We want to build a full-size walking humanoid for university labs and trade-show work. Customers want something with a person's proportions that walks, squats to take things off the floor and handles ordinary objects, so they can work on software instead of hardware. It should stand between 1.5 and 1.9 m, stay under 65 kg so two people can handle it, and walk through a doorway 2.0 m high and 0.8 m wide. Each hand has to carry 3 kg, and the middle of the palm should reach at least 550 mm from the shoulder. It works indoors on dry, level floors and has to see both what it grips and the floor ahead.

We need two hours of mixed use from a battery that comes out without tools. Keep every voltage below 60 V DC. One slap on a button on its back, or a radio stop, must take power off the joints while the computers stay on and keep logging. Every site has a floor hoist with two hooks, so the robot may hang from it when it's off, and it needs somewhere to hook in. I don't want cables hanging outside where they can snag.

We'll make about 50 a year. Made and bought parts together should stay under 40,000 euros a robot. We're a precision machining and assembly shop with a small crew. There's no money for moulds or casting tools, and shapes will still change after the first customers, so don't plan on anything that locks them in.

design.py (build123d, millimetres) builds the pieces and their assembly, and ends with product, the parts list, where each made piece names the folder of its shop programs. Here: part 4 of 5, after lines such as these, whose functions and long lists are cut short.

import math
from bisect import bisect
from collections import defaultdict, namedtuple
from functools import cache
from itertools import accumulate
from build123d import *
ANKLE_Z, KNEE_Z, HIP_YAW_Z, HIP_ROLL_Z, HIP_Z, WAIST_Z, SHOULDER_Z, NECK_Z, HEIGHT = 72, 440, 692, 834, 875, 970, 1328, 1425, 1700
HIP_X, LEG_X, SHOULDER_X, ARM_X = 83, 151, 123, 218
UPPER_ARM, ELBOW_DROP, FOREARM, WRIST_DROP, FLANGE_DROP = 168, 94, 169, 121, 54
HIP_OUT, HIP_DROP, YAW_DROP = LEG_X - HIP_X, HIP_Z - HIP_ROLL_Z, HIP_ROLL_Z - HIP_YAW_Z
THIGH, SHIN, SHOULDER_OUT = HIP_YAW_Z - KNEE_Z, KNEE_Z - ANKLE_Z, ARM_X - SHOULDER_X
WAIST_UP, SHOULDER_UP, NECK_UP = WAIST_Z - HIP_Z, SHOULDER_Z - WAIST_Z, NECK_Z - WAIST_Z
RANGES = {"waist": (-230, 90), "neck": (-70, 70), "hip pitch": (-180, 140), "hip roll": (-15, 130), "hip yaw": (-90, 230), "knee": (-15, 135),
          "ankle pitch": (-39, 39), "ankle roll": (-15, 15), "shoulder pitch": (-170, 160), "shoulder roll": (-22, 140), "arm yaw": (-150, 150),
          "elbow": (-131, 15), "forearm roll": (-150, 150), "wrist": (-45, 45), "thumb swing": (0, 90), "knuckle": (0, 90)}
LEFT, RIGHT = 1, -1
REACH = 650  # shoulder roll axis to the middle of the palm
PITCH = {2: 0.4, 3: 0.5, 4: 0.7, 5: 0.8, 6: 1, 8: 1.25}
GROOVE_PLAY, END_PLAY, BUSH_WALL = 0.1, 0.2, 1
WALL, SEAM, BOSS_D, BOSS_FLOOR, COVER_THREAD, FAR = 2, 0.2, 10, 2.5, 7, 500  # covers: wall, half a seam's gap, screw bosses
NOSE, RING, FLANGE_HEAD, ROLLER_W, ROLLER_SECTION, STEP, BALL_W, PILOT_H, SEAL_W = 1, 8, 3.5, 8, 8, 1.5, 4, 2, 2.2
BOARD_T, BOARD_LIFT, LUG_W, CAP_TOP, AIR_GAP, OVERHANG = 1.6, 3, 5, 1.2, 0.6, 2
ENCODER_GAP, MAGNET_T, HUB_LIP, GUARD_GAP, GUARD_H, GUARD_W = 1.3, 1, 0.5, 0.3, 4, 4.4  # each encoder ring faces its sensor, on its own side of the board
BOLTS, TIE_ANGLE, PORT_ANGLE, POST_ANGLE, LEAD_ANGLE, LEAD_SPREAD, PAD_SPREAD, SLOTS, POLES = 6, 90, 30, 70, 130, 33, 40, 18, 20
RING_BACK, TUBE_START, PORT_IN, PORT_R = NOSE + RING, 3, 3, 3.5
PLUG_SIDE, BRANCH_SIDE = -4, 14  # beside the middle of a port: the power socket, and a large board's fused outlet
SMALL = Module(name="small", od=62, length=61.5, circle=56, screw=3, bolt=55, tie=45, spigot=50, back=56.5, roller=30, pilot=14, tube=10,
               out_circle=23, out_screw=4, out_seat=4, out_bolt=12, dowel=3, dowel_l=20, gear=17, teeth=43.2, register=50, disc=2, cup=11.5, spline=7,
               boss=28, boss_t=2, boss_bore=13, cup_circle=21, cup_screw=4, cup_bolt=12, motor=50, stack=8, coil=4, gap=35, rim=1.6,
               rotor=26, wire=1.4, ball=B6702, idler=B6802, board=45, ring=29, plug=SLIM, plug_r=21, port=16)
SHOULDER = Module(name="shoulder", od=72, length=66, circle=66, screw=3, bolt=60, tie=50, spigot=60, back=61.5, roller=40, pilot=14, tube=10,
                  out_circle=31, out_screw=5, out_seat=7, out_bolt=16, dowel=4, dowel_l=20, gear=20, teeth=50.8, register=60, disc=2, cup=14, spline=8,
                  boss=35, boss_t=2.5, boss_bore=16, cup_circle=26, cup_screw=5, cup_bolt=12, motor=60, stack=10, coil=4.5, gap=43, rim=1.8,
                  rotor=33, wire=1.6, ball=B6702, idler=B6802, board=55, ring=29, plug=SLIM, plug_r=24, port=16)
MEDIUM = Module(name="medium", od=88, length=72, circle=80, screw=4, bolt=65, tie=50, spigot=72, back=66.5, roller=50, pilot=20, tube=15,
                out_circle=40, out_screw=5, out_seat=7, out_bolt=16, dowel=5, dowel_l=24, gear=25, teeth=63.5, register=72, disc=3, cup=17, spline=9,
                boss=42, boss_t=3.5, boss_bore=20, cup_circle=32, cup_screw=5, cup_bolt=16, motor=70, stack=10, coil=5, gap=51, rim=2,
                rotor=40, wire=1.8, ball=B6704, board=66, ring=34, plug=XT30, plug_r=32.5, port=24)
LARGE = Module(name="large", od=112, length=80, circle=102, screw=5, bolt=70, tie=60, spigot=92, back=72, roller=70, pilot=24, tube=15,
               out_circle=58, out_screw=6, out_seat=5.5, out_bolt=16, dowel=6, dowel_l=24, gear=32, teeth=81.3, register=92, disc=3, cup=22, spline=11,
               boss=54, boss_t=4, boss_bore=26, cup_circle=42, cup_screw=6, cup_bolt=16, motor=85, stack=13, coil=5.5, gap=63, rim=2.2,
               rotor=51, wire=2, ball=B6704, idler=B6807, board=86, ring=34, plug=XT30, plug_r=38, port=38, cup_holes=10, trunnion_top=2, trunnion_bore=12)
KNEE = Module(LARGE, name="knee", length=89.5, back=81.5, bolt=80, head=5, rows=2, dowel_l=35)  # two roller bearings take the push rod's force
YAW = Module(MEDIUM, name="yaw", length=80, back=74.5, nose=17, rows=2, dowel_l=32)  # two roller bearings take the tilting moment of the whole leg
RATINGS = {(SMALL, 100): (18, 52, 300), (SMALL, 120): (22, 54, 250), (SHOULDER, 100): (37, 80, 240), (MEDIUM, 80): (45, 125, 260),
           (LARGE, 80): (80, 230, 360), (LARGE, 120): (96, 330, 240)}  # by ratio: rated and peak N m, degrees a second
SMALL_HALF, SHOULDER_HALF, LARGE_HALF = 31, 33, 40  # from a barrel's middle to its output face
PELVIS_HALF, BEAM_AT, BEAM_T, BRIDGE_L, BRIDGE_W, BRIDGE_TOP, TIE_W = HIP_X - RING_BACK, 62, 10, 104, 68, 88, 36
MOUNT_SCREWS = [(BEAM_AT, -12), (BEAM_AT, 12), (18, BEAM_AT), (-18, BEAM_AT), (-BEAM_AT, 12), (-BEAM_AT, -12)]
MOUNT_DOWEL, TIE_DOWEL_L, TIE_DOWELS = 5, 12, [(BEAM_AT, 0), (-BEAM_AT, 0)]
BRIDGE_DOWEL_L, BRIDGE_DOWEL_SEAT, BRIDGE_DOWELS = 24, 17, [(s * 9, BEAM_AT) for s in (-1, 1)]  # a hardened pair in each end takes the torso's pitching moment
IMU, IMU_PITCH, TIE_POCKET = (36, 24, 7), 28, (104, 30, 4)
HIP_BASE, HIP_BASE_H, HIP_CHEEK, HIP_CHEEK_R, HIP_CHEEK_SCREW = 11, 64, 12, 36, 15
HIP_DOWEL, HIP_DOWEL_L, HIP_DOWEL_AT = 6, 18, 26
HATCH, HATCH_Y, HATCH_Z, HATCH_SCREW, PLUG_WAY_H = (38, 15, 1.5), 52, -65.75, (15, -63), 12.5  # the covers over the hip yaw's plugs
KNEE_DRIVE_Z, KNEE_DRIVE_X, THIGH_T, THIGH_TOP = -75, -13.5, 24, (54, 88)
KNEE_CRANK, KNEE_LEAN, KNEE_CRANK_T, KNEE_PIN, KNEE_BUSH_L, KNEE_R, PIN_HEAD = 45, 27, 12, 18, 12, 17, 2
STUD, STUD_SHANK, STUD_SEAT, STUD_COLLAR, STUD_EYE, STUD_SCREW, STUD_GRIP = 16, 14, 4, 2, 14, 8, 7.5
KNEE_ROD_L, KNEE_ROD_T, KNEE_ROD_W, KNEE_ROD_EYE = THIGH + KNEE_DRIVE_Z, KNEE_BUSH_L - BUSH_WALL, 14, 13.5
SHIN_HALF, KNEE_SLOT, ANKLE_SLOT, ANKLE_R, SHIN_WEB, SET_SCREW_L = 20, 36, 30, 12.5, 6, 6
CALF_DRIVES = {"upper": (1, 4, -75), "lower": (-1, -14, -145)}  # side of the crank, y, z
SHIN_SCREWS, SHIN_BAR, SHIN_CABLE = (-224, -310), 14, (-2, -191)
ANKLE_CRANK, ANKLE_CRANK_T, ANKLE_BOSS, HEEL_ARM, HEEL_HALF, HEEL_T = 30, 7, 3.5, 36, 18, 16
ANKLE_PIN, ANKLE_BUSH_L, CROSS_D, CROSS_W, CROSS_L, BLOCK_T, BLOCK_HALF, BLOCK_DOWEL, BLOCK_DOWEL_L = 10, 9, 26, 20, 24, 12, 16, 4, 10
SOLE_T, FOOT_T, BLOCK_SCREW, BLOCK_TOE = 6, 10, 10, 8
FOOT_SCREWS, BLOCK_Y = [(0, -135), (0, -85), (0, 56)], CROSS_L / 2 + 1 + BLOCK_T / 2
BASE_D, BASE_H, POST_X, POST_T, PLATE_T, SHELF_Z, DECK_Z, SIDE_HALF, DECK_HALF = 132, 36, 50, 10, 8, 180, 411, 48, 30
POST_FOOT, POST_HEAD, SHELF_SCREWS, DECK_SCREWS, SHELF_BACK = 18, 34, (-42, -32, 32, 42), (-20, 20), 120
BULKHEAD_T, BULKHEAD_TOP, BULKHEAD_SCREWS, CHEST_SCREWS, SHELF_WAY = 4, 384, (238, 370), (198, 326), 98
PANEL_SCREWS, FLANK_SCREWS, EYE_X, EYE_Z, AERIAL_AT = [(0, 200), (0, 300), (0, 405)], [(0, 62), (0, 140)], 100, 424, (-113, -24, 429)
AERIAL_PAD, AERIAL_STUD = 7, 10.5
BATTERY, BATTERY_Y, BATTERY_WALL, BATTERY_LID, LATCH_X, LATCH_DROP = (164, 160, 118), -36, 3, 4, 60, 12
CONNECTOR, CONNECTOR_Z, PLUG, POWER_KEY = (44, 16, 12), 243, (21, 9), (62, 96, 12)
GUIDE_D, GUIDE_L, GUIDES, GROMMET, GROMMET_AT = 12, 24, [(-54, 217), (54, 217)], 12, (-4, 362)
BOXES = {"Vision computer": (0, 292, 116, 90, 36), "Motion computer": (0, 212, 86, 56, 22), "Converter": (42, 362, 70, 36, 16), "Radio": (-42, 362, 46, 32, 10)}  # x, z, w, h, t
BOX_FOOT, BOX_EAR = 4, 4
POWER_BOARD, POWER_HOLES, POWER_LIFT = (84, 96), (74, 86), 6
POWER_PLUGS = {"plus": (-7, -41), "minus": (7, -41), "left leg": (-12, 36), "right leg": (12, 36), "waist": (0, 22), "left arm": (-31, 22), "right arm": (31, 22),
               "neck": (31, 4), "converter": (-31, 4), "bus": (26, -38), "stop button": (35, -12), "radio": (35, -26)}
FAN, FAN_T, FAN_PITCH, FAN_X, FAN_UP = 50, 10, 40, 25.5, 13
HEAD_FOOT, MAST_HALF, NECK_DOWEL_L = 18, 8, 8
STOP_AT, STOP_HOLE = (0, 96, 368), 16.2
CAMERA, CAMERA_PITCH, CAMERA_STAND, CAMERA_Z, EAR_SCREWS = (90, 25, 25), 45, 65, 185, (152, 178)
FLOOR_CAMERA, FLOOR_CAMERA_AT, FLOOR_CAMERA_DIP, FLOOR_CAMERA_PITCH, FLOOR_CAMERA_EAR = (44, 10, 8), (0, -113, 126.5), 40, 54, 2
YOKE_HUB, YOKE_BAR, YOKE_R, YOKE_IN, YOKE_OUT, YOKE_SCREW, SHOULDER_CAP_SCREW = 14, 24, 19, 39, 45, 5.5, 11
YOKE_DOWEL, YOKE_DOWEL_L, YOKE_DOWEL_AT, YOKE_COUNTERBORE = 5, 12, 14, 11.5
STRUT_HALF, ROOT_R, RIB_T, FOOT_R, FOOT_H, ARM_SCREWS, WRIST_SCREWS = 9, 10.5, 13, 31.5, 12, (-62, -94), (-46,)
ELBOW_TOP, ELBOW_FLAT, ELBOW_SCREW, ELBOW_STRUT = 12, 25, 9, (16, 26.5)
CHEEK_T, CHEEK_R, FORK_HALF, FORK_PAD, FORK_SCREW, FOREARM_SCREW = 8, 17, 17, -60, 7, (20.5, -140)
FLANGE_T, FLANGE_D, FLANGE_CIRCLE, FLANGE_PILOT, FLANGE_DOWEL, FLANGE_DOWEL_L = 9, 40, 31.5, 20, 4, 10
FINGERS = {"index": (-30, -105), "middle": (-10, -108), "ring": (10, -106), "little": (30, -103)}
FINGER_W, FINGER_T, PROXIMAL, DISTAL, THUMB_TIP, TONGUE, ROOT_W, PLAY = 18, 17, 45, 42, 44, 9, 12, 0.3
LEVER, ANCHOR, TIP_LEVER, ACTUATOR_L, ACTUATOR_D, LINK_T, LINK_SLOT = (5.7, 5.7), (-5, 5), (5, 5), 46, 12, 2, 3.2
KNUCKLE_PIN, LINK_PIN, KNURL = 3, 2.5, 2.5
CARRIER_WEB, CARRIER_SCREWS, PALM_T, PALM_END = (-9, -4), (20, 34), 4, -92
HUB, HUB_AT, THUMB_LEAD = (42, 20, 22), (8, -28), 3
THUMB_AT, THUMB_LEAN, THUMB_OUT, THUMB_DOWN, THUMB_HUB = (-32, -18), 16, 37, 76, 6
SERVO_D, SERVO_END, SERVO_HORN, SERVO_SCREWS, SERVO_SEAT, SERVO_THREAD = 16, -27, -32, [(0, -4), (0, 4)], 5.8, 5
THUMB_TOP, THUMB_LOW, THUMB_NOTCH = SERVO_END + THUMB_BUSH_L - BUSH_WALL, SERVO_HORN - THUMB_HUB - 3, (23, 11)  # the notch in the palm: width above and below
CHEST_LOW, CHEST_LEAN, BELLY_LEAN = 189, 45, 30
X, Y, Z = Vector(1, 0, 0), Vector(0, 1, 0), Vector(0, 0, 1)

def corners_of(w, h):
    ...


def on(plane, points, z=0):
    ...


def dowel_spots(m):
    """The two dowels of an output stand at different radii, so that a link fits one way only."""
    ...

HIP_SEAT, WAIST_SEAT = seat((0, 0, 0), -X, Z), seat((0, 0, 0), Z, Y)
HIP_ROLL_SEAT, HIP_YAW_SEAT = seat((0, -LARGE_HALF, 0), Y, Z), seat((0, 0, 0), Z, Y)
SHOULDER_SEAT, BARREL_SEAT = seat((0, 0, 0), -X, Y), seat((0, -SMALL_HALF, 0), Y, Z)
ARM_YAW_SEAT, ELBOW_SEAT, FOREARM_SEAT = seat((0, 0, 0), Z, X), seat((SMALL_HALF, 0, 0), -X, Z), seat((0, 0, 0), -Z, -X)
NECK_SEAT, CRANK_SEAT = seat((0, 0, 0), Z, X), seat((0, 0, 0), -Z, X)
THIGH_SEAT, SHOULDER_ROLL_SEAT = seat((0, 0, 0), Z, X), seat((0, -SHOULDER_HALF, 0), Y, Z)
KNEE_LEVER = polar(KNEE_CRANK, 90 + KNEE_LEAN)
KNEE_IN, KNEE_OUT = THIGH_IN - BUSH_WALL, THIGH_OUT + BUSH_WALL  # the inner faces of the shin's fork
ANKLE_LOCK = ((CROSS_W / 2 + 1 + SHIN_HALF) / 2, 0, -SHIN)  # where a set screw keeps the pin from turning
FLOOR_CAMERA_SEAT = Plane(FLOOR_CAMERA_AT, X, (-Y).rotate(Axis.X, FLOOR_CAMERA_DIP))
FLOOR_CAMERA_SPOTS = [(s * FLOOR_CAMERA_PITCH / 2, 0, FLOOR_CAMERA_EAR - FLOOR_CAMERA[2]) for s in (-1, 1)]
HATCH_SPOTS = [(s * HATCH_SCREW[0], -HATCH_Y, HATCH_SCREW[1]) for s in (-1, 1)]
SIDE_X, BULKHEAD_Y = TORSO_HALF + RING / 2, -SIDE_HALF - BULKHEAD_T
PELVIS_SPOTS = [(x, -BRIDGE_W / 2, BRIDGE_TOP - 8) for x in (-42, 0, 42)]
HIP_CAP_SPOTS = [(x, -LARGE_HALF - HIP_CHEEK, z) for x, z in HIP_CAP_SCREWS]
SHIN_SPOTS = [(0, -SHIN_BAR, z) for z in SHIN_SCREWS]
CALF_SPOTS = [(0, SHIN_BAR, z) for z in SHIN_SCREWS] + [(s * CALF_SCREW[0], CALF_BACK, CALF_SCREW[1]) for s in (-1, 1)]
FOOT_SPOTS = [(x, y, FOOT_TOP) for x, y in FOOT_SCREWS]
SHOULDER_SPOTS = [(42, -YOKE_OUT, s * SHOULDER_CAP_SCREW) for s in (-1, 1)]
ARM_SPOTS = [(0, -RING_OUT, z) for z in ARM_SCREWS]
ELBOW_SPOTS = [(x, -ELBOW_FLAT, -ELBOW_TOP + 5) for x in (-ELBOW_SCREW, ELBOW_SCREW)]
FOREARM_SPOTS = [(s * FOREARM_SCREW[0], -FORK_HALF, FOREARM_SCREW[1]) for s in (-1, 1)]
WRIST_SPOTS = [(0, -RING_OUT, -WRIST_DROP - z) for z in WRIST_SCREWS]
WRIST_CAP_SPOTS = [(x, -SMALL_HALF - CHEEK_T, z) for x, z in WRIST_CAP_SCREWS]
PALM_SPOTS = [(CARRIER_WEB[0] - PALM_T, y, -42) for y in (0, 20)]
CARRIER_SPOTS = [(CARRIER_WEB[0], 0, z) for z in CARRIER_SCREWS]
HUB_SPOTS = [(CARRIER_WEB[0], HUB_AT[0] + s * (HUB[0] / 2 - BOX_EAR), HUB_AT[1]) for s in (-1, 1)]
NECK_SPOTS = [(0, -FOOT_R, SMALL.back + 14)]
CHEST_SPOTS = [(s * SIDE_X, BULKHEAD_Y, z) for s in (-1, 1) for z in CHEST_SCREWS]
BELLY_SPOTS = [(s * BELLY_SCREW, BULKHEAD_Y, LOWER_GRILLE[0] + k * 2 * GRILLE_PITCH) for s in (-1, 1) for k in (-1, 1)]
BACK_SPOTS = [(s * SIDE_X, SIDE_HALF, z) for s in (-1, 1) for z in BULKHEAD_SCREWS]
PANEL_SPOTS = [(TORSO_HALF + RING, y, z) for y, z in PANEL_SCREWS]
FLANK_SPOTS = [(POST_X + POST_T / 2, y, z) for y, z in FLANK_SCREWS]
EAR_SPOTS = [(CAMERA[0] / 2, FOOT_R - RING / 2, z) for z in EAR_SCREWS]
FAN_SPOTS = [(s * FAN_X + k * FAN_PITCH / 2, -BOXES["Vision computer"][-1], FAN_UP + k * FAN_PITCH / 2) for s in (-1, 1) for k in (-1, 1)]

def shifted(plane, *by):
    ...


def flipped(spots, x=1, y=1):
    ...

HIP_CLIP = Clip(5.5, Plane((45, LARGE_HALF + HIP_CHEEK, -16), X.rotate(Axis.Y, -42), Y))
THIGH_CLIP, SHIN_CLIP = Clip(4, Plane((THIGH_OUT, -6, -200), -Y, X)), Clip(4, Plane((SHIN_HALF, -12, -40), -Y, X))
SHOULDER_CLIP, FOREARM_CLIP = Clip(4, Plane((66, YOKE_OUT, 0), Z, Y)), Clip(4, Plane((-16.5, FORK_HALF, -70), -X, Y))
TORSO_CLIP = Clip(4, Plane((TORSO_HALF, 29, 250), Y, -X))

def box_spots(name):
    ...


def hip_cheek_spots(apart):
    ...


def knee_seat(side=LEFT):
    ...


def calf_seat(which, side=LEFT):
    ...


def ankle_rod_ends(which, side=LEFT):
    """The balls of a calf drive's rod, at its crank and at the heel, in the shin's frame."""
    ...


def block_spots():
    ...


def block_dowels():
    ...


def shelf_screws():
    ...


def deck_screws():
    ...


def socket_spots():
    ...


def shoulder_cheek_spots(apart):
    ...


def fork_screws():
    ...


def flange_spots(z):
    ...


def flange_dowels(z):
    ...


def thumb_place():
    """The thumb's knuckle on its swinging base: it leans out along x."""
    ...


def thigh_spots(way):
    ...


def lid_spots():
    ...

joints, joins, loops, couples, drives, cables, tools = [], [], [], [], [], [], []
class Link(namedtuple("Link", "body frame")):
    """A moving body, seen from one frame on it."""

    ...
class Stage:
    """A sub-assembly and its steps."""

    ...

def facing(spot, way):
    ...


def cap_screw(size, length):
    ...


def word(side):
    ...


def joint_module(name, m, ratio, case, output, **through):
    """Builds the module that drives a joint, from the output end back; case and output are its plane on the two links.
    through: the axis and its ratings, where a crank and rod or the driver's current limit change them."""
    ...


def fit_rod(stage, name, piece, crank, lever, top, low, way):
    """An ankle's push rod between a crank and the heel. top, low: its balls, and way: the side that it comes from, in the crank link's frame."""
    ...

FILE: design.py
def fit_knee_rod(stage, name, top, low):
    """Closes the parallelogram over the studs of crank and shin. The driver keeps the rod under 9 kN:
    that is the peak torque from 8 to 118 degrees, 184 N m straight, 125 in the full squat and 84 at -15."""
    body, rod = top.joint(name, name, (0, 0, 0), Z), Stage(name)
    loops.append({"between": [name, low.body], "at": low.point(), "axis": low.way(Z)})
    link = rod.put("Knee rod", body.at((0, 0, BUSH_WALL)))
    rod.put("Rod bush", body, -Z, spots=[facing((x, 0, BUSH_WALL), -Z) for x in (0, KNEE_ROD_L)], join=(link, "press"))
    stage.take(rod, top, Z, 30)
    for stud in (top, low):
        stage.circlip(STUD, stud, KNEE_BUSH_L)


def build_foot(stage, side, shin):
    name, foot_stage = word(side), Stage(f"{word(side)} foot")
    cross = shin.joint(f"{name} ankle pitch", f"{name} ankle cross", (0, 0, -SHIN), X, RANGES["ankle pitch"])
    foot = cross.joint(f"{name} ankle roll", f"{name} foot", (0, 0, 0), Y, RANGES["ankle roll"])
    spider = foot_stage.put("Ankle cross", cross.at(Rot(90, 0, 0)))
    for s, piece, y in ((-1, "Ankle block", -BLOCK_Y), (1, "Heel post", HEEL_ARM)):
        foot_stage.put("Ankle bush", cross.at(facing(X * (s * CROSS_W / 2), X * s)), Z, join=(spider, "press"))
        block = Stage(f"{name} {piece.lower()}")
        block.put("Ankle bush", foot.at(facing(Y * (s * (CROSS_L / 2 + 1)), Y * -s)), Z, join=(block.put(piece, foot.at((0, y, 0))), "press"))
        foot_stage.take(block, foot, Y * s, 20)
    part = Stage(f"{name} foot plate")
    plate = part.put("Foot plate", foot)
    part.dowels(foot, plate, block_dowels(), BLOCK_DOWEL, BLOCK_DOWEL_L, Z)
    foot_stage.take(part, foot, -Z, 30)
    foot_stage.screws(cap_screw(5, 16), foot, block_spots(), -Z, 4.5)
    foot_stage.put("Sole", foot.at((0, 0, -ANKLE_Z)), -Z, join=(plate, "glue"))
    stage.take(foot_stage, foot, -Z, 40)
    pin = shin.at(facing((side * SHIN_HALF, 0, -SHIN), X * -side))
    stage.put("Ankle pin", pin, -Z, 2 * SHIN_HALF + 10)
    stage.circlip(ANKLE_PIN, pin, 2 * SHIN_HALF)
    stage.screws(f"Set screw M4x{SET_SCREW_L}", shin, flipped([ANKLE_LOCK], x=side), -Y, ANKLE_PIN / 2 + SET_SCREW_L, 4)
    return foot


def ankle_drive(name, which):
    """Both rods together pitch the foot; against each other they roll it. Past 30 degrees of pitch the controller narrows the roll, to none at the ends."""
    # Each axis is listed with one of the two motors, and with the torque of both while the other axis needs none
    axis, other, arm = ("pitch", "roll", HEEL_ARM) if which == "upper" else ("roll", "pitch", abs(ankle_rod_ends(which)[1].X))
    (rated, peak, speed), gain = RATINGS[SMALL, 100], arm / ANKLE_CRANK
    return {"joint": f"{name} ankle {axis}", "with": f"{name} ankle {other}", "rated": int(2 * rated * gain), "peak": int(2 * peak * gain), "speed": int(speed / gain)}


def build_leg(stage, side, yoke, pitch):
    name, out = word(side), X * side
    stage.dowels(yoke, stage.put("Hip yoke", yoke, X), hip_cheek_spots(HIP_DOWEL_AT), HIP_DOWEL, HIP_DOWEL_L)
    stage.to_output(pitch)
    roll_at, hip_stage = (HIP_OUT, 0, -HIP_DROP), Stage(f"{name} hip")
    hip = yoke.joint(f"{name} hip roll", f"{name} hip", roll_at, -Y, RANGES["hip roll"])
    thigh = hip.joint(f"{name} hip yaw", f"{name} thigh", (0, 0, -YAW_DROP), Z * side, RANGES["hip yaw"], flip=side == RIGHT)
    roll = joint_module(f"{name} hip roll", LARGE, 80, hip.at(HIP_ROLL_SEAT), yoke.at(roll_at).at(HIP_ROLL_SEAT))
    yaw = joint_module(f"{name} hip yaw", YAW, 80, hip.at((0, 0, -YAW_DROP)).at(HIP_YAW_SEAT), thigh.at(Rot(0, 0, 180 * (side == RIGHT))).at(THIGH_SEAT))
    hip_stage.put("Hip link", hip)
    hip_stage.by_nose(roll)
    hip_stage.by_cap(yaw)
    for end in (hip, hip.at(Rot(0, 0, 180))):
        hip_stage.put("Plug hatch", end, -Y)
        hip_stage.screws("Button screw M3x8", end, HATCH_SPOTS, -Y, HATCH[2])
    stage.take(hip_stage, yoke, Y, 110)
    stage.to_output(roll)
    stage.idler("Hip cheek", yoke, roll, cap_screw(5, 12), hip_cheek_spots(HIP_CHEEK_SCREW), Y, 3)
    stage.clip(yoke, HIP_CLIP)
    stage.cover("Hip drive cap", yoke, HIP_CAP_SPOTS, -Y)
    stage.cover("Hip idler cap", yoke, flipped(HIP_CAP_SPOTS, y=-1), Y)

    thigh_frame = stage.put(f"{name.capitalize()} thigh frame", thigh, -Z)
    stage.to_output(yaw, batches=((2, 5), (0, 1), (3, 4)))
    shin = thigh.joint(f"{name} knee", f"{name} shin", (0, 0, -THIGH), X, RANGES["knee"])
    hub, lever = knee_seat(side).origin, Vector(0, *KNEE_LEVER)
    crank = thigh.joint(f"{name} knee crank", f"{name} knee crank", hub, X)._replace(frame=thigh.frame)
    arm = crank.at(Plane(hub, x_dir=lever, z_dir=-out))
    knee = joint_module(f"{name} knee crank", KNEE, 80, thigh.at(knee_seat(side)), arm.at(CRANK_SEAT), joint=f"{name} knee")
    stage.by_nose(knee)
    part, stud = Stage(f"{name} knee crank with stud"), Plane(hub + lever - out * (KNEE_CRANK_T + STUD_COLLAR), x_dir=-Z, z_dir=-out)
    top, low = crank.at(stud), shin.at(shifted(stud, 0, 0, -KNEE_DRIVE_Z))
    part.stud(top, part.put("Knee crank", arm))
    stage.take(part, arm, Z, 30)
    stage.to_output(knee, sunk=KNEE_CRANK_T)

    shin_stage, calf, cranks = Stage(f"{name} shin"), {}, {}
    frame = shin_stage.put(f"{name.capitalize()} shin frame", shin)
    for x, way in ((KNEE_IN, out), (KNEE_OUT, -out)):
        shin_stage.put("Knee bush", shin.at(facing((side * x, 0, 0), way)), Z, KNEE_BUSH_L, join=(frame, "press"))
    shin_stage.stud(low, frame)
    for which in CALF_DRIVES:
        plane, joint = calf_seat(which, side), f"{name} {which} ankle crank"
        cranks[which] = shin.joint(joint, joint, plane.origin, X)._replace(frame=shin.frame)
        arm = cranks[which].at(Plane(plane.origin, x_dir=Y, z_dir=-plane.z_dir))
        calf[which] = joint_module(joint, SMALL, 100, shin.at(plane), arm.at(CRANK_SEAT), **ankle_drive(name, which))
        shin_stage.by_nose(calf[which])
        shin_stage.put("Ankle crank", arm, Z)
        shin_stage.to_output(calf[which])
    stage.take(shin_stage, shin, -Z, 70)
    head = KNEE_IN - KNEE_CRANK_T - END_PLAY
    pin, grip = thigh.at(facing((side * head, 0, -THIGH), out)), KNEE_OUT + KNEE_CRANK_T - head
    stage.put("Knee pin", pin, -Z, grip + 10, join=(thigh_frame, "press"))
    stage.circlip(KNEE_PIN, pin, grip)
    fit_knee_rod(stage, f"{name} knee rod", top, low)
    stage.clip(thigh, THIGH_CLIP.on(side))
    stage.clip(shin, SHIN_CLIP.on(side))

    foot = build_foot(stage, side, shin)
    for which in CALF_DRIVES:
        fit_rod(stage, f"{name} {which} ankle rod", f"{which.capitalize()} ankle rod", cranks[which], foot.body, *ankle_rod_ends(which, side), -calf_seat(which, side).z_dir)
    for piece, way, spots in (("Toe shell", -Y, FOOT_SPOTS[:-1]), ("Heel shell", Y, FOOT_SPOTS[-1:])):
        stage.put(piece, foot)
        stage.steps[-1]["path"] = [foot.way(Z * (FOOT_T + 1)), foot.way(way * 100)] if piece == "Toe shell" else [foot.way(way * 100)]
        stage.screws("Button screw M3x8", foot, spots, Z, BOSS_FLOOR, 30)
    stage.cover("Shin shell", shin, SHIN_SPOTS, -Y)
    stage.cover("Calf shell", shin, CALF_SPOTS, Y)
    for way, half in ((1, "outer"), (-1, "inner")):
        stage.cover(f"{name.capitalize()} {half} thigh shell", thigh, flipped(thigh_spots(way), x=side), out * way, 85)
    wire_leg(side, yoke, thigh, shin, pitch, roll, yaw, knee, calf)


def build_finger(stage, name, carrier, thumb=False):
    """One finger on its carrier: the actuator pushes the knuckle round, and the crossed link curls the tip."""
    def spot(point):
        return Vector(point[0], 0, point[1])

    def pin(where, link, point, d, length, holder):
        where.put(f"Knurled pin {d}x{length}", link.at(facing(spot(point) - Y * (length / 2), Y)), Z, FINGER_W + 2, join=(holder, "press"))

    digit, tail = Stage(f"{name} linkage"), (LEVER[0], LEVER[1] + ACTUATOR_L)
    first = carrier.joint(f"{name} knuckle", f"{name} phalanx", (0, 0, 0), Y, RANGES["knuckle"])
    phalanx = digit.put("Thumb tip" if thumb else "Proximal phalanx", first)
    if not thumb:
        tip_stage, tip = Stage(f"{name} tip"), first.joint(f"{name} tip", f"{name} tip", (0, 0, -PROXIMAL), Y)
        link, along = carrier.joint(f"{name} link", f"{name} link", spot(ANCHOR), Y), (spot(TIP_LEVER) - Z * PROXIMAL - spot(ANCHOR)).normalized()
        distal = tip_stage.put("Distal phalanx", tip)
        tip_stage.put("Finger link", link.at(Plane((0, -LINK_T / 2, 0), x_dir=along, z_dir=Y)), -X)
        pin(tip_stage, tip, TIP_LEVER, LINK_PIN, TONGUE - 1, distal)
        digit.take(tip_stage, carrier, along, 65)
        pin(digit, first, (0, -PROXIMAL), KNUCKLE_PIN, FINGER_W, phalanx)
        loops.append({"between": [link.body, tip.body], "at": tip.point(spot(TIP_LEVER)), "axis": tip.way(Y)})
    case = carrier.joint(f"{name} actuator pivot", f"{name} actuator", spot(tail), Y)
    rod = case.joint(f"{name} stroke", f"{name} actuator rod", (0, 0, 0), -Z, kind="slide")
    pair = [digit.put("Finger actuator case", case, Z), digit.put("Finger actuator rod", rod, together=True)]
    pin(digit, first, LEVER, LINK_PIN, ROOT_W, phalanx)
    loops.append({"between": [rod.body, first.body], "at": first.point(spot(LEVER)), "axis": first.way(Y)})
    drives.append({"joint": f"{name} knuckle", "by": pair, "rated": 0.68, "peak": 1.08, "speed": 100, "brake": False})
    frame = stage.put("Finger carrier", carrier)
    stage.take(digit, carrier, X, 30)
    for point, d in (((0, 0), KNUCKLE_PIN), (tail, LINK_PIN), (ANCHOR, LINK_PIN))[:2 if thumb else 3]:
        pin(stage, carrier, point, d, FINGER_W, frame)
    return case


def build_hand(stage, side, hand):
    name, palm, actuators = word(side), Stage(f"{word(side)} hand"), {}
    frame = palm.put(f"{name.capitalize()} palm frame", hand)
    palm.dowels(hand, frame, flange_dowels(0), FLANGE_DOWEL, FLANGE_DOWEL_L, Z)
    for finger, (y, z) in FINGERS.items():
        carrier, part = hand.at(Location((0, y, z), (0, 0, 180 * (side == RIGHT)))), Stage(f"{name} {finger} finger")
        actuators[finger] = build_finger(part, f"{name} {finger}", carrier)
        palm.take(part, carrier, X, 30)
        palm.screws("Button screw M3x8", carrier, CARRIER_SPOTS, -X, PALM_T)
    palm.put("Hand controller", hand.at(Location((side * CARRIER_WEB[0], *HUB_AT), (0, 0, 180 * (side == RIGHT)))), X)
    palm.screws("Button screw M3x8", hand, flipped(HUB_SPOTS, x=side), X * side, BOX_FOOT)
    palm.put(f"{name.capitalize()} palm shell", hand, -Z, 210)
    palm.screws("Button screw M3x6", hand, flipped(PALM_SPOTS, x=side), X * -side, BOSS_FLOOR)
    root = hand.at(Location((side * THUMB_AT[0], THUMB_AT[1], 0), (0, 0, -90)))
    base, thumb, part = root.joint(f"{name} thumb swing", f"{name} thumb base", (0, 0, 0), Z * -side, RANGES["thumb swing"]), Stage(f"{name} thumb"), Stage(f"{name} thumb finger")
    servo = [palm.put("Thumb servo case", root, -Z), palm.put("Thumb servo output", base, together=True)]
    palm.screws(cap_screw(3, 10), root, SERVO_SCREWS, Z, SERVO_SEAT - FLANGE_T)
    drives.append({"joint": f"{name} thumb swing", "by": servo, "rated": 0.25, "peak": 0.6, "speed": 100, "brake": False})
    carrier = base.at(thumb_place())
    thumb.put("Thumb bush", base.at((0, 0, THUMB_TOP)), Z, join=(thumb.put("Thumb base", base), "press"))
    actuators["thumb"] = build_finger(part, f"{name} thumb", carrier, thumb=True)
    thumb.take(part, carrier, -Z, 50)
    thumb.screws("Button screw M3x6", carrier, CARRIER_SPOTS, -X, 3)
    palm.take(thumb, base, -Z, 20)
    palm.screws(cap_screw(3, 10), base, SERVO_SCREWS, -Z, THUMB_HUB - SERVO_HORN)
    stage.take(palm, hand, -Z, 20)
    stage.screws(cap_screw(5, 12), hand, flange_spots(0), Z, 4)
    tools.append({"on": frame, "at": hand.point((0, 0, UPPER_ARM + ELBOW_DROP + FOREARM + WRIST_DROP + FLANGE_DROP - REACH)), "payload_kg": 3})
    wire_hand(side, hand, base, actuators)


def build_arm(stage, side, yoke, pitch):
    name, roll_at = word(side), (SHOULDER_OUT, 0, 0)
    upper = yoke.joint(f"{name} shoulder roll", f"{name} upper arm", roll_at, -Y, RANGES["shoulder roll"])
    lower = upper.joint(f"{name} arm yaw", f"{name} elbow link", (0, 0, -UPPER_ARM), Z * side, RANGES["arm yaw"])
    forearm = lower.joint(f"{name} elbow", f"{name} forearm", (0, 0, -ELBOW_DROP), X * side, RANGES["elbow"])
    wrist = forearm.joint(f"{name} forearm roll", f"{name} wrist link", (0, 0, -FOREARM), Z * side, RANGES["forearm roll"], flip=side == RIGHT)
    hand = wrist.joint(f"{name} wrist", f"{name} hand", (0, 0, -WRIST_DROP), Y * -side, RANGES["wrist"])
    upended = wrist.at(Location((0, 0, -WRIST_DROP), (0, 180, 0)))
    roll = joint_module(f"{name} shoulder roll", SHOULDER, 100, upper.at(SHOULDER_ROLL_SEAT), yoke.at(roll_at).at(SHOULDER_ROLL_SEAT))
    yaw = joint_module(f"{name} arm yaw", SMALL, 120, upper.at((0, 0, -UPPER_ARM)).at(ARM_YAW_SEAT), lower.at(ARM_YAW_SEAT))
    elbow = joint_module(f"{name} elbow", SMALL, 120, lower.at((0, 0, -ELBOW_DROP)).at(ELBOW_SEAT), forearm.at(ELBOW_SEAT))
    twist = joint_module(f"{name} forearm roll", SMALL, 100, wrist.at(FOREARM_SEAT), forearm.at((0, 0, -FOREARM)).at(FOREARM_SEAT))
    bend = joint_module(f"{name} wrist", SMALL, 100, upended.at(BARREL_SEAT), hand.at(BARREL_SEAT))

    arm = Stage(f"{name} arm")
    arm.put("Upper arm link", upper)
    arm.by_nose(roll)
    arm.by_cap(yaw)
    arm.cover_pair("Upper arm shell", upper, ARM_SPOTS)
    arm.put("Elbow link", lower, -Z)
    arm.to_output(yaw, ELBOW_TOP - SMALL.out_seat)
    arm.by_nose(elbow)

    part = Stage(f"{name} forearm")
    part.put("Wrist link", upended)
    part.by_nose(bend)
    part.by_cap(twist)
    part.cover("Front wrist shell", wrist, WRIST_SPOTS, -Y)
    part.cover("Rear wrist shell", wrist, flipped(WRIST_SPOTS, y=-1), Y)
    part.put("Forearm yoke", forearm, Z)
    part.to_output(twist)
    arm.take(part, forearm, X, 5, Z * -60)
    arm.to_output(elbow)
    arm.idler("Elbow cheek", forearm, elbow, cap_screw(4, 12), fork_screws(), -X, 3.5)
    arm.clip(forearm, FOREARM_CLIP)

    part = Stage(f"{name} hand on its bracket")
    part.put("Hand bracket", hand)
    build_hand(part, side, hand.at((0, 0, -FLANGE_DROP)))
    arm.take(part, hand, -Y, 90)
    arm.to_output(bend)
    arm.cover("Wrist cap", hand, WRIST_CAP_SPOTS, -Y)
    arm.cover_pair("Elbow shell", lower, ELBOW_SPOTS)
    arm.cover_pair("Forearm shell", forearm, FOREARM_SPOTS)

    stage.dowels(yoke, stage.put("Shoulder yoke", yoke, X), shoulder_cheek_spots(YOKE_DOWEL_AT), YOKE_DOWEL, YOKE_DOWEL_L)
    stage.to_output(pitch)
    stage.take(arm, yoke, Y, 6, X * 90)
    stage.to_output(roll)
    stage.idler("Shoulder cheek", yoke, roll, cap_screw(4, 12), shoulder_cheek_spots(YOKE_SCREW), Y, 4)
    stage.clip(yoke, SHOULDER_CLIP)
    stage.cover("Shoulder drive cap", yoke, SHOULDER_SPOTS, -Y)
    stage.cover("Shoulder idler cap", yoke, flipped(SHOULDER_SPOTS, y=-1), Y)
    wire_arm(side, yoke, upper, lower, forearm, upended, hand, pitch, roll, yaw, elbow, twist, bend)


def build_head(stage, torso):
    """Head and neck, built on the shoulder deck."""
    head, part = torso.joint("neck", "head", (0, 0, NECK_UP), Z, RANGES["neck"]), Stage("neck")
    neck = joint_module("neck", SMALL, 100, head.at(NECK_SEAT), torso.at((0, 0, NECK_UP)).at(NECK_SEAT))
    part.put("Head bracket", head)
    part.by_cap(neck)
    part.cover_pair("Neck sleeve", head, NECK_SPOTS)
    stands = [(s * CAMERA_PITCH / 2, FOOT_R - RING, CAMERA_Z) for s in (-1, 1)]
    camera = Stage("camera")
    camera.put("Depth camera", head.at((0, FOOT_R - RING - CAMERA_STAND, CAMERA_Z)))
    camera.put("Camera standoff", head, Y, spots=[facing(spot, -Y) for spot in stands])
    part.take(camera, head, -Y, 30)
    part.screws(cap_screw(3, 12), head, stands, Y, RING)
    part.put("Neck post", torso.at((0, 0, DECK_Z)), -Z)
    deck = Stage("shoulder deck")
    deck.dowels(torso, deck.put("Shoulder deck", torso), on(NECK_SEAT, dowel_spots(SMALL), DECK_Z), SMALL.dowel, NECK_DOWEL_L, Z)
    part.take(deck, torso, -Z, 30)
    part.to_output(neck, NECK_UP - DECK_Z + PLATE_T - SMALL.out_seat)
    stage.take(part, torso, Z, 30)
    return head, neck


def build_torso(stage, torso):
    part, under = Stage("shelf"), torso.at(Location((0, 0, SHELF_Z - PLATE_T), (0, 180, 0)))
    part.put("Battery shelf", torso)
    part.put("Board spacer", under, Z, 10, [(x, y, 0) for x, y in corners_of(*POWER_HOLES)])
    part.put("Power board", under.at((0, 0, POWER_LIFT)), Z)
    part.screws(cap_screw(3, 12), under, corners_of(*POWER_HOLES), Z, POWER_LIFT + BOARD_T)
    stage.take(part, torso, Z, 40)
    stage.screws(cap_screw(5, 12), torso, corners_of(2 * POST_X, 2 * POST_HEAD), Z, SHELF_Z - PLATE_T + 2.8)
    shoulders = {}
    for side in (LEFT, RIGHT):
        half, part, at = torso.at(Rot(0, 0, 180 * (side == RIGHT))), Stage(f"{word(side)} torso side"), (SHOULDER_X, 0, SHOULDER_UP)
        yoke = half.joint(f"{word(side)} shoulder pitch", f"{word(side)} shoulder yoke", at, X * side, RANGES["shoulder pitch"])
        pitch = joint_module(f"{word(side)} shoulder pitch", MEDIUM, 80, half.at(at).at(SHOULDER_SEAT), yoke.at(SHOULDER_SEAT), peak=RATINGS[SHOULDER, 100][1])
        part.put("Torso side", half)
        part.by_nose(pitch)
        part.clip(torso, TORSO_CLIP.on(side))
        stage.take(part, half, X, 80)
        stage.screws(cap_screw(4, 12), half, shelf_screws(), X, 3.5)
        shoulders[side] = half, yoke, pitch
    head, neck = build_head(stage, torso)
    for half, _, _ in shoulders.values():
        stage.screws(cap_screw(4, 12), half, deck_screws(), X, 3.5)

    part = Stage("electronics")
    part.put("Bulkhead", torso)
    part.put("Grommet", torso.at(facing((GROMMET_AT[0], BULKHEAD_Y, GROMMET_AT[1]), Y)), Z, 10)
    for name, (x, z, *_) in BOXES.items():
        part.put(name, torso.at((x, BULKHEAD_Y, z)), -Y)
        part.screws("Button screw M3x8", torso, [(u, BULKHEAD_Y, v) for u, v in box_spots(name)], -Y, BOX_FOOT)
    computer = torso.at((0, BULKHEAD_Y, BOXES["Vision computer"][1]))
    part.put("Fan", computer, -Y, spots=[Location((s * FAN_X, FAN_SPOTS[0][1], FAN_UP), (90, 0, 0)) for s in (-1, 1)])
    part.screws(cap_screw(3, 16), computer, FAN_SPOTS, -Y, FAN_T)
    part.put("Battery socket", torso.at((0, -SIDE_HALF, CONNECTOR_Z)), Y)
    part.screws("Button screw M3x8", torso, [(u, -SIDE_HALF, v) for u, v in socket_spots()], Y, BOX_FOOT)
    stage.take(part, torso, -Y, 30)
    stage.screws(cap_screw(3, 10), torso, [(s * SIDE_X, BULKHEAD_Y, z) for s in (-1, 1) for z in BULKHEAD_SCREWS], -Y)

    for side in (LEFT, RIGHT):
        name = word(side).capitalize()
        stage.cover(f"{name} flank", torso, flipped(FLANK_SPOTS, x=side), X * side, 140)
        part = Stage(f"{word(side)} side panel")
        part.put(f"{name} side panel", torso)
        if side == RIGHT:
            part.put("Aerial", torso.at(AERIAL_AT), Z)
            part.put("Thin nut M6", torso.at(facing(Vector(AERIAL_AT) - Z * AERIAL_PAD, -Z)), Z, 6)
        stage.take(part, torso, X * side, 140)
        stage.screws("Button screw M3x8", torso, flipped(PANEL_SPOTS, x=side), X * side, BOSS_FLOOR, 20)
        shell = stage.cover(f"{name} head shell", head, flipped(EAR_SPOTS, x=side), X * side)
    stage.put("Lifting eye", torso, Z, 15, [Location((s * EYE_X, 0, EYE_Z), (0, 0, 90)) for s in (-1, 1)])
    stage.put("Visor", head, -Y, join=(shell, "glue"))  # both windows are glued to the right shell only, so that the head opens
    stage.put("Brow window", head, Z - Y, join=(shell, "glue"))
    stage.put("Chest shell", torso, -Y, 100, [Rot(-CHEST_LEAN, 0, 0)])
    stage.screws(cap_screw(3, 12), torso, CHEST_SPOTS, -Y, BOSS_FLOOR)
    part, camera = Stage("belly"), torso.at(FLOOR_CAMERA_SEAT)
    part.put("Belly plate", torso, spots=[Rot(-BELLY_LEAN, 0, 0)])
    part.put("Floor camera", camera, -Z, 20)
    part.screws("Tapping screw 2.9x9.5", camera, FLOOR_CAMERA_SPOTS, -Z, FLOOR_CAMERA_EAR)
    stage.take(part, torso, -Y, 100)
    stage.screws("Button screw M3x6", torso, BELLY_SPOTS, -Y, BOSS_FLOOR)
    part, stop = Stage("back"), torso.at(facing(STOP_AT, Y))
    part.put("Back shell", torso)
    part.put("Stop button", stop, Z)
    part.put("Stop button nut", stop.at((0, 0, -WALL - 4)), -Z)
    stage.take(part, torso, Y, 100)
    stage.screws("Button screw M3x8", torso, BACK_SPOTS, Y, BOSS_FLOOR)

    part, pack = Stage("battery"), torso.at((0, BATTERY_Y, SHELF_Z))
    part.put("Battery case", pack)
    part.put("Cell block", pack, Y, BATTERY[1] + 10)
    part.put("Battery lid", pack, Y)
    part.screws("Tapping screw 2.9x16", pack, lid_spots(), Y, BATTERY_LID)
    stage.take(part, pack, Y, BATTERY[1] + 30)
    stage.screws("Thumb screw M4x12", pack, [(s * LATCH_X, BATTERY[1], -PLATE_T / 2) for s in (-1, 1)], Y)
    return shoulders, head, neck


def build_robot():
    stage, pelvis = Stage("robot"), Link("pelvis", Location((0, 0, HIP_Z)))
    bridge = stage.put("Pelvis bridge", pelvis)
    for s in (-1, 1):
        floors = [facing((s * (PELVIS_HALF - BRIDGE_DOWEL_SEAT), y, z), X * s) for y, z in BRIDGE_DOWELS]
        stage.put(f"Dowel {MOUNT_DOWEL}x{BRIDGE_DOWEL_L}", pelvis, X * s, BRIDGE_DOWEL_L, floors, join=(bridge, "press"))
    torso, part = pelvis.joint("waist", "torso", (0, 0, WAIST_UP), Z, RANGES["waist"]), Stage("waist")
    waist = joint_module("waist", MEDIUM, 80, torso.at(WAIST_SEAT), pelvis.at((0, 0, WAIST_UP)).at(WAIST_SEAT))
    part.put("Waist base", torso)
    part.by_nose(waist)
    part.put("Torso post", torso, Z, spots=[Rot(0, 0, 0), Rot(0, 0, 180)])
    part.screws(cap_screw(5, 12), torso, corners_of(2 * POST_X, 2 * POST_FOOT), -Z, 3 - RING_BACK)
    stage.take(part, pelvis, Z, 20)
    stage.to_output(waist)
    hips = {}
    for side in (LEFT, RIGHT):
        half, part = pelvis.at(Rot(0, 0, 180 * (side == RIGHT))).at((HIP_X, 0, 0)), Stage(f"{word(side)} hip mount")
        yoke = half.joint(f"{word(side)} hip pitch", f"{word(side)} hip yoke", (0, 0, 0), X * side, RANGES["hip pitch"])
        hips[side] = yoke, joint_module(f"{word(side)} hip pitch", LARGE, 120, half.at(HIP_SEAT), yoke.at(HIP_SEAT))
        part.put("Hip mount", half)
        part.by_nose(hips[side][1])
        stage.take(part, half, X, LARGE.length)
        if side == LEFT:
            for which, angle in (("rear", 0), ("front", 180)):
                tie, link = Stage(f"{which} pelvis tie"), pelvis.at(Rot(0, 0, angle))
                bar = tie.put("Pelvis tie", link)
                for s in (-1, 1):
                    tie.dowels(link, bar, [(s * PELVIS_HALF, BEAM_AT, 0)], MOUNT_DOWEL, TIE_DOWEL_L, X * s)
                stage.take(tie, pelvis, -X, 30)
        stage.screws(cap_screw(5, 12), half, [(-RING_BACK, y, z) for y, z in MOUNT_SCREWS], X, 3)
    floor = BEAM_AT + BEAM_T / 2 - TIE_POCKET[2]
    stage.put("Inertial unit", pelvis.at((0, floor, 0)), Y)
    stage.screws("Button screw M3x8", pelvis, [(s * IMU_PITCH / 2, floor, 0) for s in (-1, 1)], Y, 2)
    stage.cover_pair("Pelvis cover", pelvis, PELVIS_SPOTS)
    for side in (LEFT, RIGHT):
        build_leg(stage, side, *hips[side])
    shoulders, head, neck = build_torso(stage, torso)
    for side in (LEFT, RIGHT):
        build_arm(stage, side, *shoulders[side][1:])
    wire_torso(pelvis, torso, head, waist, neck, hips, shoulders)
    return stage.steps


# ======== Harness
LEG_CABLE, ARM_CABLE, DATA_CABLE, LEAD, THIN_LEAD, BATTERY_LEAD, BEND = 5.3, 4, 3, 2.5, 1.5, 6, 3.05  # diameters; bend radius in diameters
FLAT = {LEG_CABLE: 2, ARM_CABLE: 1.4}  # thickness of a core, and of the twisted CAN pair
# A limb's cable is two power cores and a CAN pair, fine-stranded in PTFE, that lie loose in a braided sleeve 0.5 thick, so that a joint twists each of them only about itself.
# Where a turn is tight they lie side by side in PTFE tape; such a flat stretch is drawn at its thickness
# Each cable ends in keyed plugs, one for power and one for CAN, that pass the hollow shafts in turn. It is drawn straight through its plug to the socket


def via(link, *spots, side=LEFT):
    return [(link, (side * x, y, z)) for x, y, z in spots]


def route(d, *stretches, finish="black rubber"):
    """A cable along straight runs between the corners given, each rounded to the cable's least radius."""
    owners, spots = zip(*[(link.body, Vector(link.point(spot))) for stretch in stretches for link, spot in stretch])
    ways = [(b - a).normalized() for a, b in zip(spots, spots[1:])]
    through = [(owners[0], spots[0], ways[0])]
    for body, corner, before, after in zip(owners[1:], spots[1:], ways, ways[1:]):
        cut = BEND * d * math.tan(math.radians(before.get_angle(after)) / 2)
        for spot, way in ((corner - before * cut, before), (corner + after * cut, after)):
            if min((spot - through[-1][1]).length, (spot - spots[-1]).length) > 1:
                through.append((body, spot, way))
    through.append((owners[-1], spots[-1], ways[-1]))
    cables.append({"d": d, "finish": finish, "through": [[body, [round(v, 2) for v in spot], [round(v, 3) for v in way]] for body, spot, way in through]})


def port(unit, end, *spots):
    """Corners (radius, beside, z) at one of a module's two ports; end is 1 for the first of them, -1 for the other."""
    return via(unit.case.at(Rot(0, 0, PORT_ANGLE + 90 - 90 * end)), *spots)


def behind_plug(m, d):
    """The radius of the first corner that a cable can make."""
    return m.plug_r + m.plug.length + BEND * d


def side_plug(unit, end, d, reach=0, beside=PLUG_SIDE):
    z = unit.m.board_top + max(d, unit.m.plug.height) / 2 + 0.1
    return port(unit, end, (unit.m.plug_r, beside, z), (max(reach, behind_plug(unit.m, d)), beside, z))


def flat(d, *stretches):
    """A flat stretch of a cable. Gives its last corner, where the round cable begins."""
    route(FLAT[d], *stretches)
    return stretches[-1][-1:]


def top_plug(unit, end, d, rise=0):
    """From a plug up the side of the cap, to the first corner that the round cable can make."""
    r, z = behind_plug(unit.m, FLAT[d]), unit.m.length + 2 + rise
    return flat(d, side_plug(unit, end, FLAT[d]), port(unit, end, (r, PLUG_SIDE, z))) + port(unit, end, (r, PLUG_SIDE, z + BEND * d))


def loop_to_bore(unit, end, d, rise=0, off=0):
    """From a plug over the cap and down the hollow shaft to the output."""
    return top_plug(unit, end, d, rise) + port(unit, end, (0, off, unit.m.length + 2 + rise + BEND * d)) + port(unit._replace(case=unit.output), end, (0, off, 8))

def turn_back(unit, end, d, z):
    """From a plug flat round a half turn, and inward at a height to the module's axis."""
    lane = PLUG_SIDE + 2 * BEND * FLAT[d]
    return side_plug(unit, end, FLAT[d]) + port(unit, end, (behind_plug(unit.m, FLAT[d]), lane, z), (unit.m.ring / 2, lane, z), (0, 0, z))


def flat_to_bore(unit, end, d):
    return turn_back(unit, end, d, unit.m.length + FLAT[d] / 2 + 0.2)


def in_trunnion(unit, end, d):
    """From a plug back under the cap and over the guard. This end of a cable is laid in the cap before the cap goes on."""
    return turn_back(unit, end, d, unit.m.board_top + GUARD_H + FLAT[d] / 2 + 0.1)


def wire_leg(side, yoke, thigh, shin, pitch, roll, yaw, knee, calf):
    gap, cap, core = -HIP_X - 0.2, HIP_CLIP.run(0)[0].Y, FLAT[LEG_CABLE]
    route(LEG_CABLE, side_plug(pitch, -1, LEG_CABLE, 66), via(yoke._replace(body=pitch.case.body), (gap, -46, -60), (gap, -50, 0), (gap, 3, 0)),
          via(yoke, (-10, 3, 0), (20, 3, 0), (20.5, cap, 11), *HIP_CLIP.run(-5)), flat(LEG_CABLE, in_trunnion(roll, 1, LEG_CABLE), via(yoke, (HIP_OUT, cap, -HIP_DROP), *HIP_CLIP.run(24))))
    flat(LEG_CABLE, side_plug(roll, -1, core), port(yaw, 1, (behind_plug(YAW, core), PLUG_SIDE, YAW_DROP - behind_plug(LARGE, core))), side_plug(yaw, 1, core)[::-1])
    window = -YAW.out_seat - 5
    flat(LEG_CABLE, flat_to_bore(yaw, -1, LEG_CABLE), via(thigh, (0, 0, window), (32, 0, window), side=side), side_plug(knee, 1, core, 60)[::-1])
    route(ARM_CABLE, side_plug(knee, -1, ARM_CABLE, 60, BRANCH_SIDE), via(thigh, *THIGH_CLIP.run(-12, 12), (54, 0, 20 - THIGH), (55, 0, -THIGH), side=side),
          via(shin, (30, 0, 0), (30, 0, -17.5), *SHIN_CLIP.run(-9, 10), (37, -18, -68), side=side), side_plug(calf["lower"], 1, ARM_CABLE, 50)[::-1])
    route(ARM_CABLE, side_plug(calf["lower"], -1, ARM_CABLE, 44), via(shin, (22, *SHIN_CABLE), (-35, *SHIN_CABLE), (-36, -30, -160), side=side), side_plug(calf["upper"], 1, ARM_CABLE, 42)[::-1])


def wire_arm(side, yoke, upper, lower, forearm, upended, hand, pitch, roll, yaw, elbow, twist, bend):
    d, cap, channel, cheek = ARM_CABLE, SHOULDER_CLIP.run(0)[0].Y, -SMALL_HALF - CHEEK_T - 2, -SMALL_HALF - CHEEK_T - 3
    route(d, loop_to_bore(pitch, -side, d), via(yoke, (38, 0, 0), (44, cap, 0)), flat(d, in_trunnion(roll, 1, d), via(yoke, (SHOULDER_OUT, cap, 0), (SHOULDER_OUT - 8, cap, 0))))
    route(d, side_plug(roll, -1, d, 38), via(upper, (26, 6, -64)), top_plug(yaw, 1, d)[::-1])
    route(d, loop_to_bore(yaw, -1, d), via(lower, (0, 0, -26)), side_plug(elbow, 1, d)[::-1])
    route(d, flat(d, in_trunnion(elbow, -1, d), via(forearm, (cheek, 0, 0), (cheek, 4, -5.5))),
          via(forearm, (cheek, 16, -22), (-33, 20.5, -42), *FOREARM_CLIP.run(11, -11), (-8, 20.5, -120), (0, 0, -146)), loop_to_bore(twist, -1, d)[::-1])
    flat(d, side_plug(twist, 1, FLAT[d]), port(twist, 1, (behind_plug(SMALL, FLAT[d]), PLUG_SIDE, SMALL.length + 10)), via(upended, (22, 22, -37)), side_plug(bend, -1, FLAT[d], 35)[::-1])
    flat(d, flat_to_bore(bend, 1, d), via(hand, (0, channel, 0), (0, channel, HUB_AT[1] - FLANGE_DROP), (0, HUB_AT[0] - HUB[0] / 2 + 2 * BOX_EAR, HUB_AT[1] - FLANGE_DROP)))


def wire_hand(side, hand, base, actuators):
    low, front = HUB_AT[1] - HUB[1] / 2, HUB_AT[0] - HUB[0] / 2 + 2 * BOX_EAR
    for k, finger in enumerate(FINGERS):
        y = front + 2 + 5 * k
        route(THIN_LEAD, via(hand, (-3, y, low), (-3, y, low - 5), side=side), via(actuators[finger], (0, 0, 8), (0, 0, 3)))
    route(THIN_LEAD, via(hand, (4, front, -21), (4, -26, -17), (-15, -26, -14), (THUMB_AT[0] + SERVO_D / 2, THUMB_AT[1] - 3, -12), side=side), finish="white plastic")
    top = LEVER[1] + ACTUATOR_L
    loop = via(hand, (9, front, -21), (9, -16, -21), (9, -16, low), (9, -30, low), (9, -30, -15), side=side)  # it lies loose in the palm and pays out as the thumb swings
    route(THIN_LEAD, loop, via(base.at(thumb_place()), (THUMB_LEAD, 0, top + 13), (THUMB_LEAD, 0, top + 3)), finish="white plastic")


def wire_torso(pelvis, torso, head, waist, neck, hips, shoulders):
    board, face = SHELF_Z - PLATE_T - POWER_LIFT - BOARD_T, BULKHEAD_Y - 8

    def power(name, drop):
        x, y = POWER_PLUGS[name]
        return via(torso, (-x, y, board), (-x, y, board - drop))

    def box(name, across, up, reach):
        """A socket in the side (across is 1 or -1) or in the top or bottom (up is 1 or -1) of a box, and the corner in front of it."""
        x, z, w, h, _ = BOXES[name]
        u, v = x + across * (w / 2 - 2 * BOX_EAR), z + up * h / 2
        return via(torso, (u, face, v), (u + int(across) * reach, face, v + int(up) * reach))

    for pole, colour in (("plus", "red"), ("minus", "black")):
        x, y = POWER_PLUGS[pole]
        route(BATTERY_LEAD, via(torso, (-x, y, CONNECTOR_Z - 7), (-x, y, board + BOARD_T)), finish=f"{colour} rubber")
    for side in (LEFT, RIGHT):
        route(LEG_CABLE, power(f"{word(side)} leg", 34), via(torso, (3, -1, 96), (3, -1, MEDIUM.length), side=side), via(pelvis, (3, -1, WAIST_UP - 14), side=side),
              side_plug(hips[side][1], 1, LEG_CABLE)[::-1])
        route(ARM_CABLE, power(f"{word(side)} arm", 46), via(torso, (POST_X, 8, 118), (SHELF_WAY - 4, 10, 118), (SHELF_WAY, 18, 186), *TORSO_CLIP.run(20, -15), (SHELF_WAY, 40, 316), (62, 62, 322), side=side),
              side_plug(shoulders[side][2], side, ARM_CABLE, 58)[::-1])
    route(ARM_CABLE, power("waist", 34), via(torso, (-PLUG_SIDE, 56, 96)), side_plug(waist, 1, ARM_CABLE, 56)[::-1])
    route(ARM_CABLE, power("neck", 34), via(torso, (-18, -56, board - 34), (-18, -54, 166), (-18, -42, 178), (-27, -42, 225), (-27, -42, 320), (-12, 1.8, 345), (0, 1.8, 385)),
          loop_to_bore(neck, 1, ARM_CABLE, HEAD_FOOT - FOOT_H, 1.8)[::-1])
    route(DATA_CABLE, box("Vision computer", -0.1, 1, 25), via(torso, (0, -2.2, 362), (0, -2.2, NECK_UP)), via(head, (0, -2.2, SMALL.length), (-3, -5, 90), (0, -5, CAMERA_Z), (0, FOOT_R - RING - CAMERA_STAND, CAMERA_Z)))
    route(DATA_CABLE, box("Vision computer", -1, -0.6, 34), via(torso, (-84, -84, 182), (-30, -84, 160)), via(torso.at(FLOOR_CAMERA_SEAT), (0, 0, -34), (0, 0, -FLOOR_CAMERA[2])))
    route(ARM_CABLE, power("converter", 34), via(torso, (31, face, board - 34), (106, face, 172)), box("Converter", 1, 0.5, 37)[::-1])
    route(DATA_CABLE, box("Converter", 1, -0.5, 30), box("Vision computer", 1, 0.7, 49)[::-1])
    route(LEAD, box("Converter", -0.5, 1, 24), box("Radio", 0.6, 1, 26)[::-1])
    route(DATA_CABLE, box("Vision computer", 1, -0.6, 34), via(torso, (84, face, 168)), box("Motion computer", 0.74, -1, 32)[::-1])
    route(DATA_CABLE, power("bus", 22), box("Motion computer", -0.74, -1, 42)[::-1])
    route(LEAD, power("radio", 20), via(torso, (-38, face, board - 20), (-96, face, 168)), box("Radio", -1, 0, 39)[::-1])
    route(THIN_LEAD, box("Radio", -0.6, 1, 14), via(torso, (-80, -38, 396), (-92, -36, DECK_Z + 2.5), (*AERIAL_AT[:2], DECK_Z + 2.5), (*AERIAL_AT[:2], AERIAL_AT[2] - AERIAL_STUD)))
    route(LEAD, power("stop button", 56), via(torso, (-SHELF_WAY + 8, -10, board - 56), (4 - SHELF_WAY, -10, 200), (8 - SHELF_WAY, 30, 305), (-40, 52, 305), (0, 52, 330), (0, 52, STOP_AT[2]), (0, STOP_AT[1] - 28, STOP_AT[2])))
    route(LEAD, box("Motion computer", 0, -1, 56), via(torso, (0, 4, 112), (0, 4, MEDIUM.length)),
          via(pelvis, (0, 4, WAIST_UP - 20), (0, 22, 50), (0, BEAM_AT + 6.5, 40), (0, BEAM_AT + 6.5, IMU[1] / 2)))
    computer = torso.at((0, BULKHEAD_Y + FAN_SPOTS[0][1], BOXES["Vision computer"][1] + FAN_UP))
    for side in (LEFT, RIGHT):
        route(THIN_LEAD, via(computer, (FAN_X + FAN / 2, -FAN_T / 2, 0), (FAN + 7, -FAN_T / 2, 0), (FAN + 7, FAN_T, 0), (FAN, FAN_T, 0), side=side))


# ======== Pieces
AL6061, AL7075, ALLOY_STEEL, STAINLESS, NYLON = "aluminium 6061-T6", "aluminium 7075-T6", "alloy steel 42CrMo4", "stainless steel 304", "PA12"
ANODISED, BLACK_ANODISED, STEEL, BLACKENED = "aluminium", "black anodised", "stainless steel", "blackened steel"
SILVER, WHITE, BLACK, SMOKED = "#a9abb0 paint", "white plastic", "black paint", "#2a2826 plastic"
MADE = {
    "Small gear housing": (AL6061, BLACK_ANODISED),
    "Small clamp ring": (AL6061, ANODISED),
    "Small output flange": (AL7075, ANODISED),
    "Small cup disc": (AL7075, ANODISED),
    "Small output tube": (STAINLESS, STEEL),
    "Small motor case": (AL6061, BLACK_ANODISED),
    "Small rotor shaft": (AL7075, ANODISED),
    "Small end shield": (AL6061, BLACK_ANODISED),
    "Small rear cap": (AL6061, BLACK_ANODISED),
    "Small trunnion cap": (AL7075, BLACK_ANODISED),
    "Small driver board": ("FR4", "green"),
    "Shoulder gear housing": (AL6061, BLACK_ANODISED),
    "Shoulder clamp ring": (AL6061, ANODISED),
    "Shoulder output flange": (AL7075, ANODISED),
    "Shoulder cup disc": (AL7075, ANODISED),
    "Shoulder output tube": (STAINLESS, STEEL),
    "Shoulder motor case": (AL6061, BLACK_ANODISED),
    "Shoulder rotor shaft": (AL7075, ANODISED),
    "Shoulder end shield": (AL6061, BLACK_ANODISED),
    "Shoulder trunnion cap": (AL7075, BLACK_ANODISED),
    "Shoulder driver board": ("FR4", "green"),
    "Medium gear housing": (AL6061, BLACK_ANODISED),
    "Medium clamp ring": (AL6061, ANODISED),
    "Medium output flange": (AL7075, ANODISED),
    "Medium cup disc": (AL7075, ANODISED),
    "Medium output tube": (STAINLESS, STEEL),
    "Medium motor case": (AL6061, BLACK_ANODISED),
    "Medium rotor shaft": (AL7075, ANODISED),
    "Medium end shield": (AL6061, BLACK_ANODISED),
    "Medium rear cap": (AL6061, BLACK_ANODISED),
    "Medium driver board": ("FR4", "green"),
    "Large gear housing": (AL6061, BLACK_ANODISED),
    "Large clamp ring": (AL6061, ANODISED),
    "Large output flange": (AL7075, ANODISED),
    "Large cup disc": (AL7075, ANODISED),
    "Large output tube": (STAINLESS, STEEL),
    "Large motor case": (AL6061, BLACK_ANODISED),
    "Large rotor shaft": (AL7075, ANODISED),
    "Large end shield": (AL6061, BLACK_ANODISED),
    "Large rear cap": (AL6061, BLACK_ANODISED),
    "Large trunnion cap": (AL7075, BLACK_ANODISED),
    "Large driver board": ("FR4", "green"),
    "Knee gear housing": (AL6061, BLACK_ANODISED),
    "Knee output flange": (AL7075, ANODISED),
    "Yaw gear housing": (AL6061, BLACK_ANODISED),
    "Yaw output flange": (AL7075, ANODISED),
    "Encoder hub 10": (AL6061, ANODISED),
    "Encoder hub 15": (AL6061, ANODISED),
    "Small cable guard": (NYLON, WHITE),
    "Shoulder cable guard": (NYLON, WHITE),
    "Large cable guard": (NYLON, WHITE),
    "Plug hatch": (AL6061, BLACK_ANODISED),
    "Hip mount": (AL7075, BLACK_ANODISED),
    "Hip yoke": (AL7075, BLACK_ANODISED),
    "Hip cheek": (AL7075, BLACK_ANODISED),
    "Hip link": (AL7075, BLACK_ANODISED),
    "Pelvis bridge": (AL7075, BLACK_ANODISED),
    "Pelvis tie": (AL7075, BLACK_ANODISED),
    "Knee crank": (AL7075, ANODISED),
    "Foot plate": (AL7075, ANODISED),
    "Shoulder yoke": (AL7075, BLACK_ANODISED),
    "Shoulder cheek": (AL7075, BLACK_ANODISED),
    "Upper arm link": (AL7075, ANODISED),
    "Elbow link": (AL7075, ANODISED),
    "Forearm yoke": (AL7075, BLACK_ANODISED),
    "Elbow cheek": (AL7075, BLACK_ANODISED),
    "Wrist link": (AL7075, ANODISED),
    "Hand bracket": (AL7075, ANODISED),
    "Finger carrier": (AL7075, ANODISED),
    "Heel post": (AL7075, ANODISED),
    "Ankle block": (AL7075, BLACK_ANODISED),
    "Left thigh frame": (AL7075, BLACK_ANODISED),
    "Right thigh frame": (AL7075, BLACK_ANODISED),
    "Left shin frame": (AL7075, BLACK_ANODISED),
    "Right shin frame": (AL7075, BLACK_ANODISED),
    "Left palm frame": (AL6061, ANODISED),
    "Right palm frame": (AL6061, ANODISED),
    "Ankle crank": ("steel C45", BLACKENED),
    "Ankle cross": (ALLOY_STEEL, BLACKENED),
    "Knee rod": (AL7075, ANODISED),
    "Knee stud": (ALLOY_STEEL, BLACKENED),
    "Knee pin": (ALLOY_STEEL, BLACKENED),
    "Ankle pin": (ALLOY_STEEL, BLACKENED),
    "Upper ankle rod": (AL7075, ANODISED),
    "Lower ankle rod": (AL7075, ANODISED),
    "Finger link": (STAINLESS, STEEL),
    "Sole": ("rubber NR", "black rubber"),
    "Waist base": (AL6061, BLACK_ANODISED),
    "Neck post": (AL6061, BLACK_ANODISED),
    "Head bracket": (AL6061, BLACK_ANODISED),
    "Torso post": (AL6061, BLACK_ANODISED),
    "Battery shelf": (AL6061, BLACK_ANODISED),
    "Torso side": (AL6061, BLACK_ANODISED),
    "Shoulder deck": (AL6061, BLACK_ANODISED),
    "Bulkhead": (AL6061, BLACK_ANODISED),
    "Power board": ("FR4", "green"),
    "Pelvis cover": (NYLON, SILVER),
    "Shin shell": (NYLON, SILVER),
    "Calf shell": (NYLON, SILVER),
    "Upper arm shell": (NYLON, SILVER),
    "Elbow shell": (NYLON, SILVER),
    "Forearm shell": (NYLON, SILVER),
    "Wrist cap": (NYLON, SILVER),
    "Chest shell": (NYLON, SILVER),
    "Belly plate": (NYLON, SILVER),
    "Back shell": (NYLON, SILVER),
    "Hip drive cap": (NYLON, SILVER),
    "Hip idler cap": (NYLON, SILVER),
    "Shoulder drive cap": (NYLON, SILVER),
    "Shoulder idler cap": (NYLON, SILVER),
    "Toe shell": (NYLON, SILVER),
    "Heel shell": (NYLON, SILVER),
    "Front wrist shell": (NYLON, SILVER),
    "Rear wrist shell": (NYLON, SILVER),
    "Left outer thigh shell": (NYLON, SILVER),
    "Right outer thigh shell": (NYLON, SILVER),
    "Left inner thigh shell": (NYLON, SILVER),
    "Right inner thigh shell": (NYLON, SILVER),
    "Left side panel": (NYLON, SILVER),
    "Right side panel": (NYLON, SILVER),
    "Left head shell": (NYLON, SILVER),
    "Right head shell": (NYLON, SILVER),
    "Left flank": (NYLON, BLACK),
    "Right flank": (NYLON, BLACK),
    "Left palm shell": (NYLON, WHITE),
    "Right palm shell": (NYLON, WHITE),
    "Neck sleeve": (NYLON, BLACK),
    "Battery case": (NYLON, BLACK),
    "Battery lid": (NYLON, BLACK),
    "Proximal phalanx": (NYLON, WHITE),
    "Distal phalanx": (NYLON, WHITE),
    "Thumb tip": (NYLON, WHITE),
    "Thumb base": (NYLON, WHITE),
    "Visor": ("resin", SMOKED),
    "Brow window": ("resin", SMOKED),
}


def thread(d, start, end, male=False, pitch=None, hand="right"):
    return {"male": male, "d": d, "pitch": pitch or PITCH[d], "hand": hand, "from": list(start), "to": list(end)}


def pin_grams(d, length):
    return round(0.0062 * d * d * length, 1)
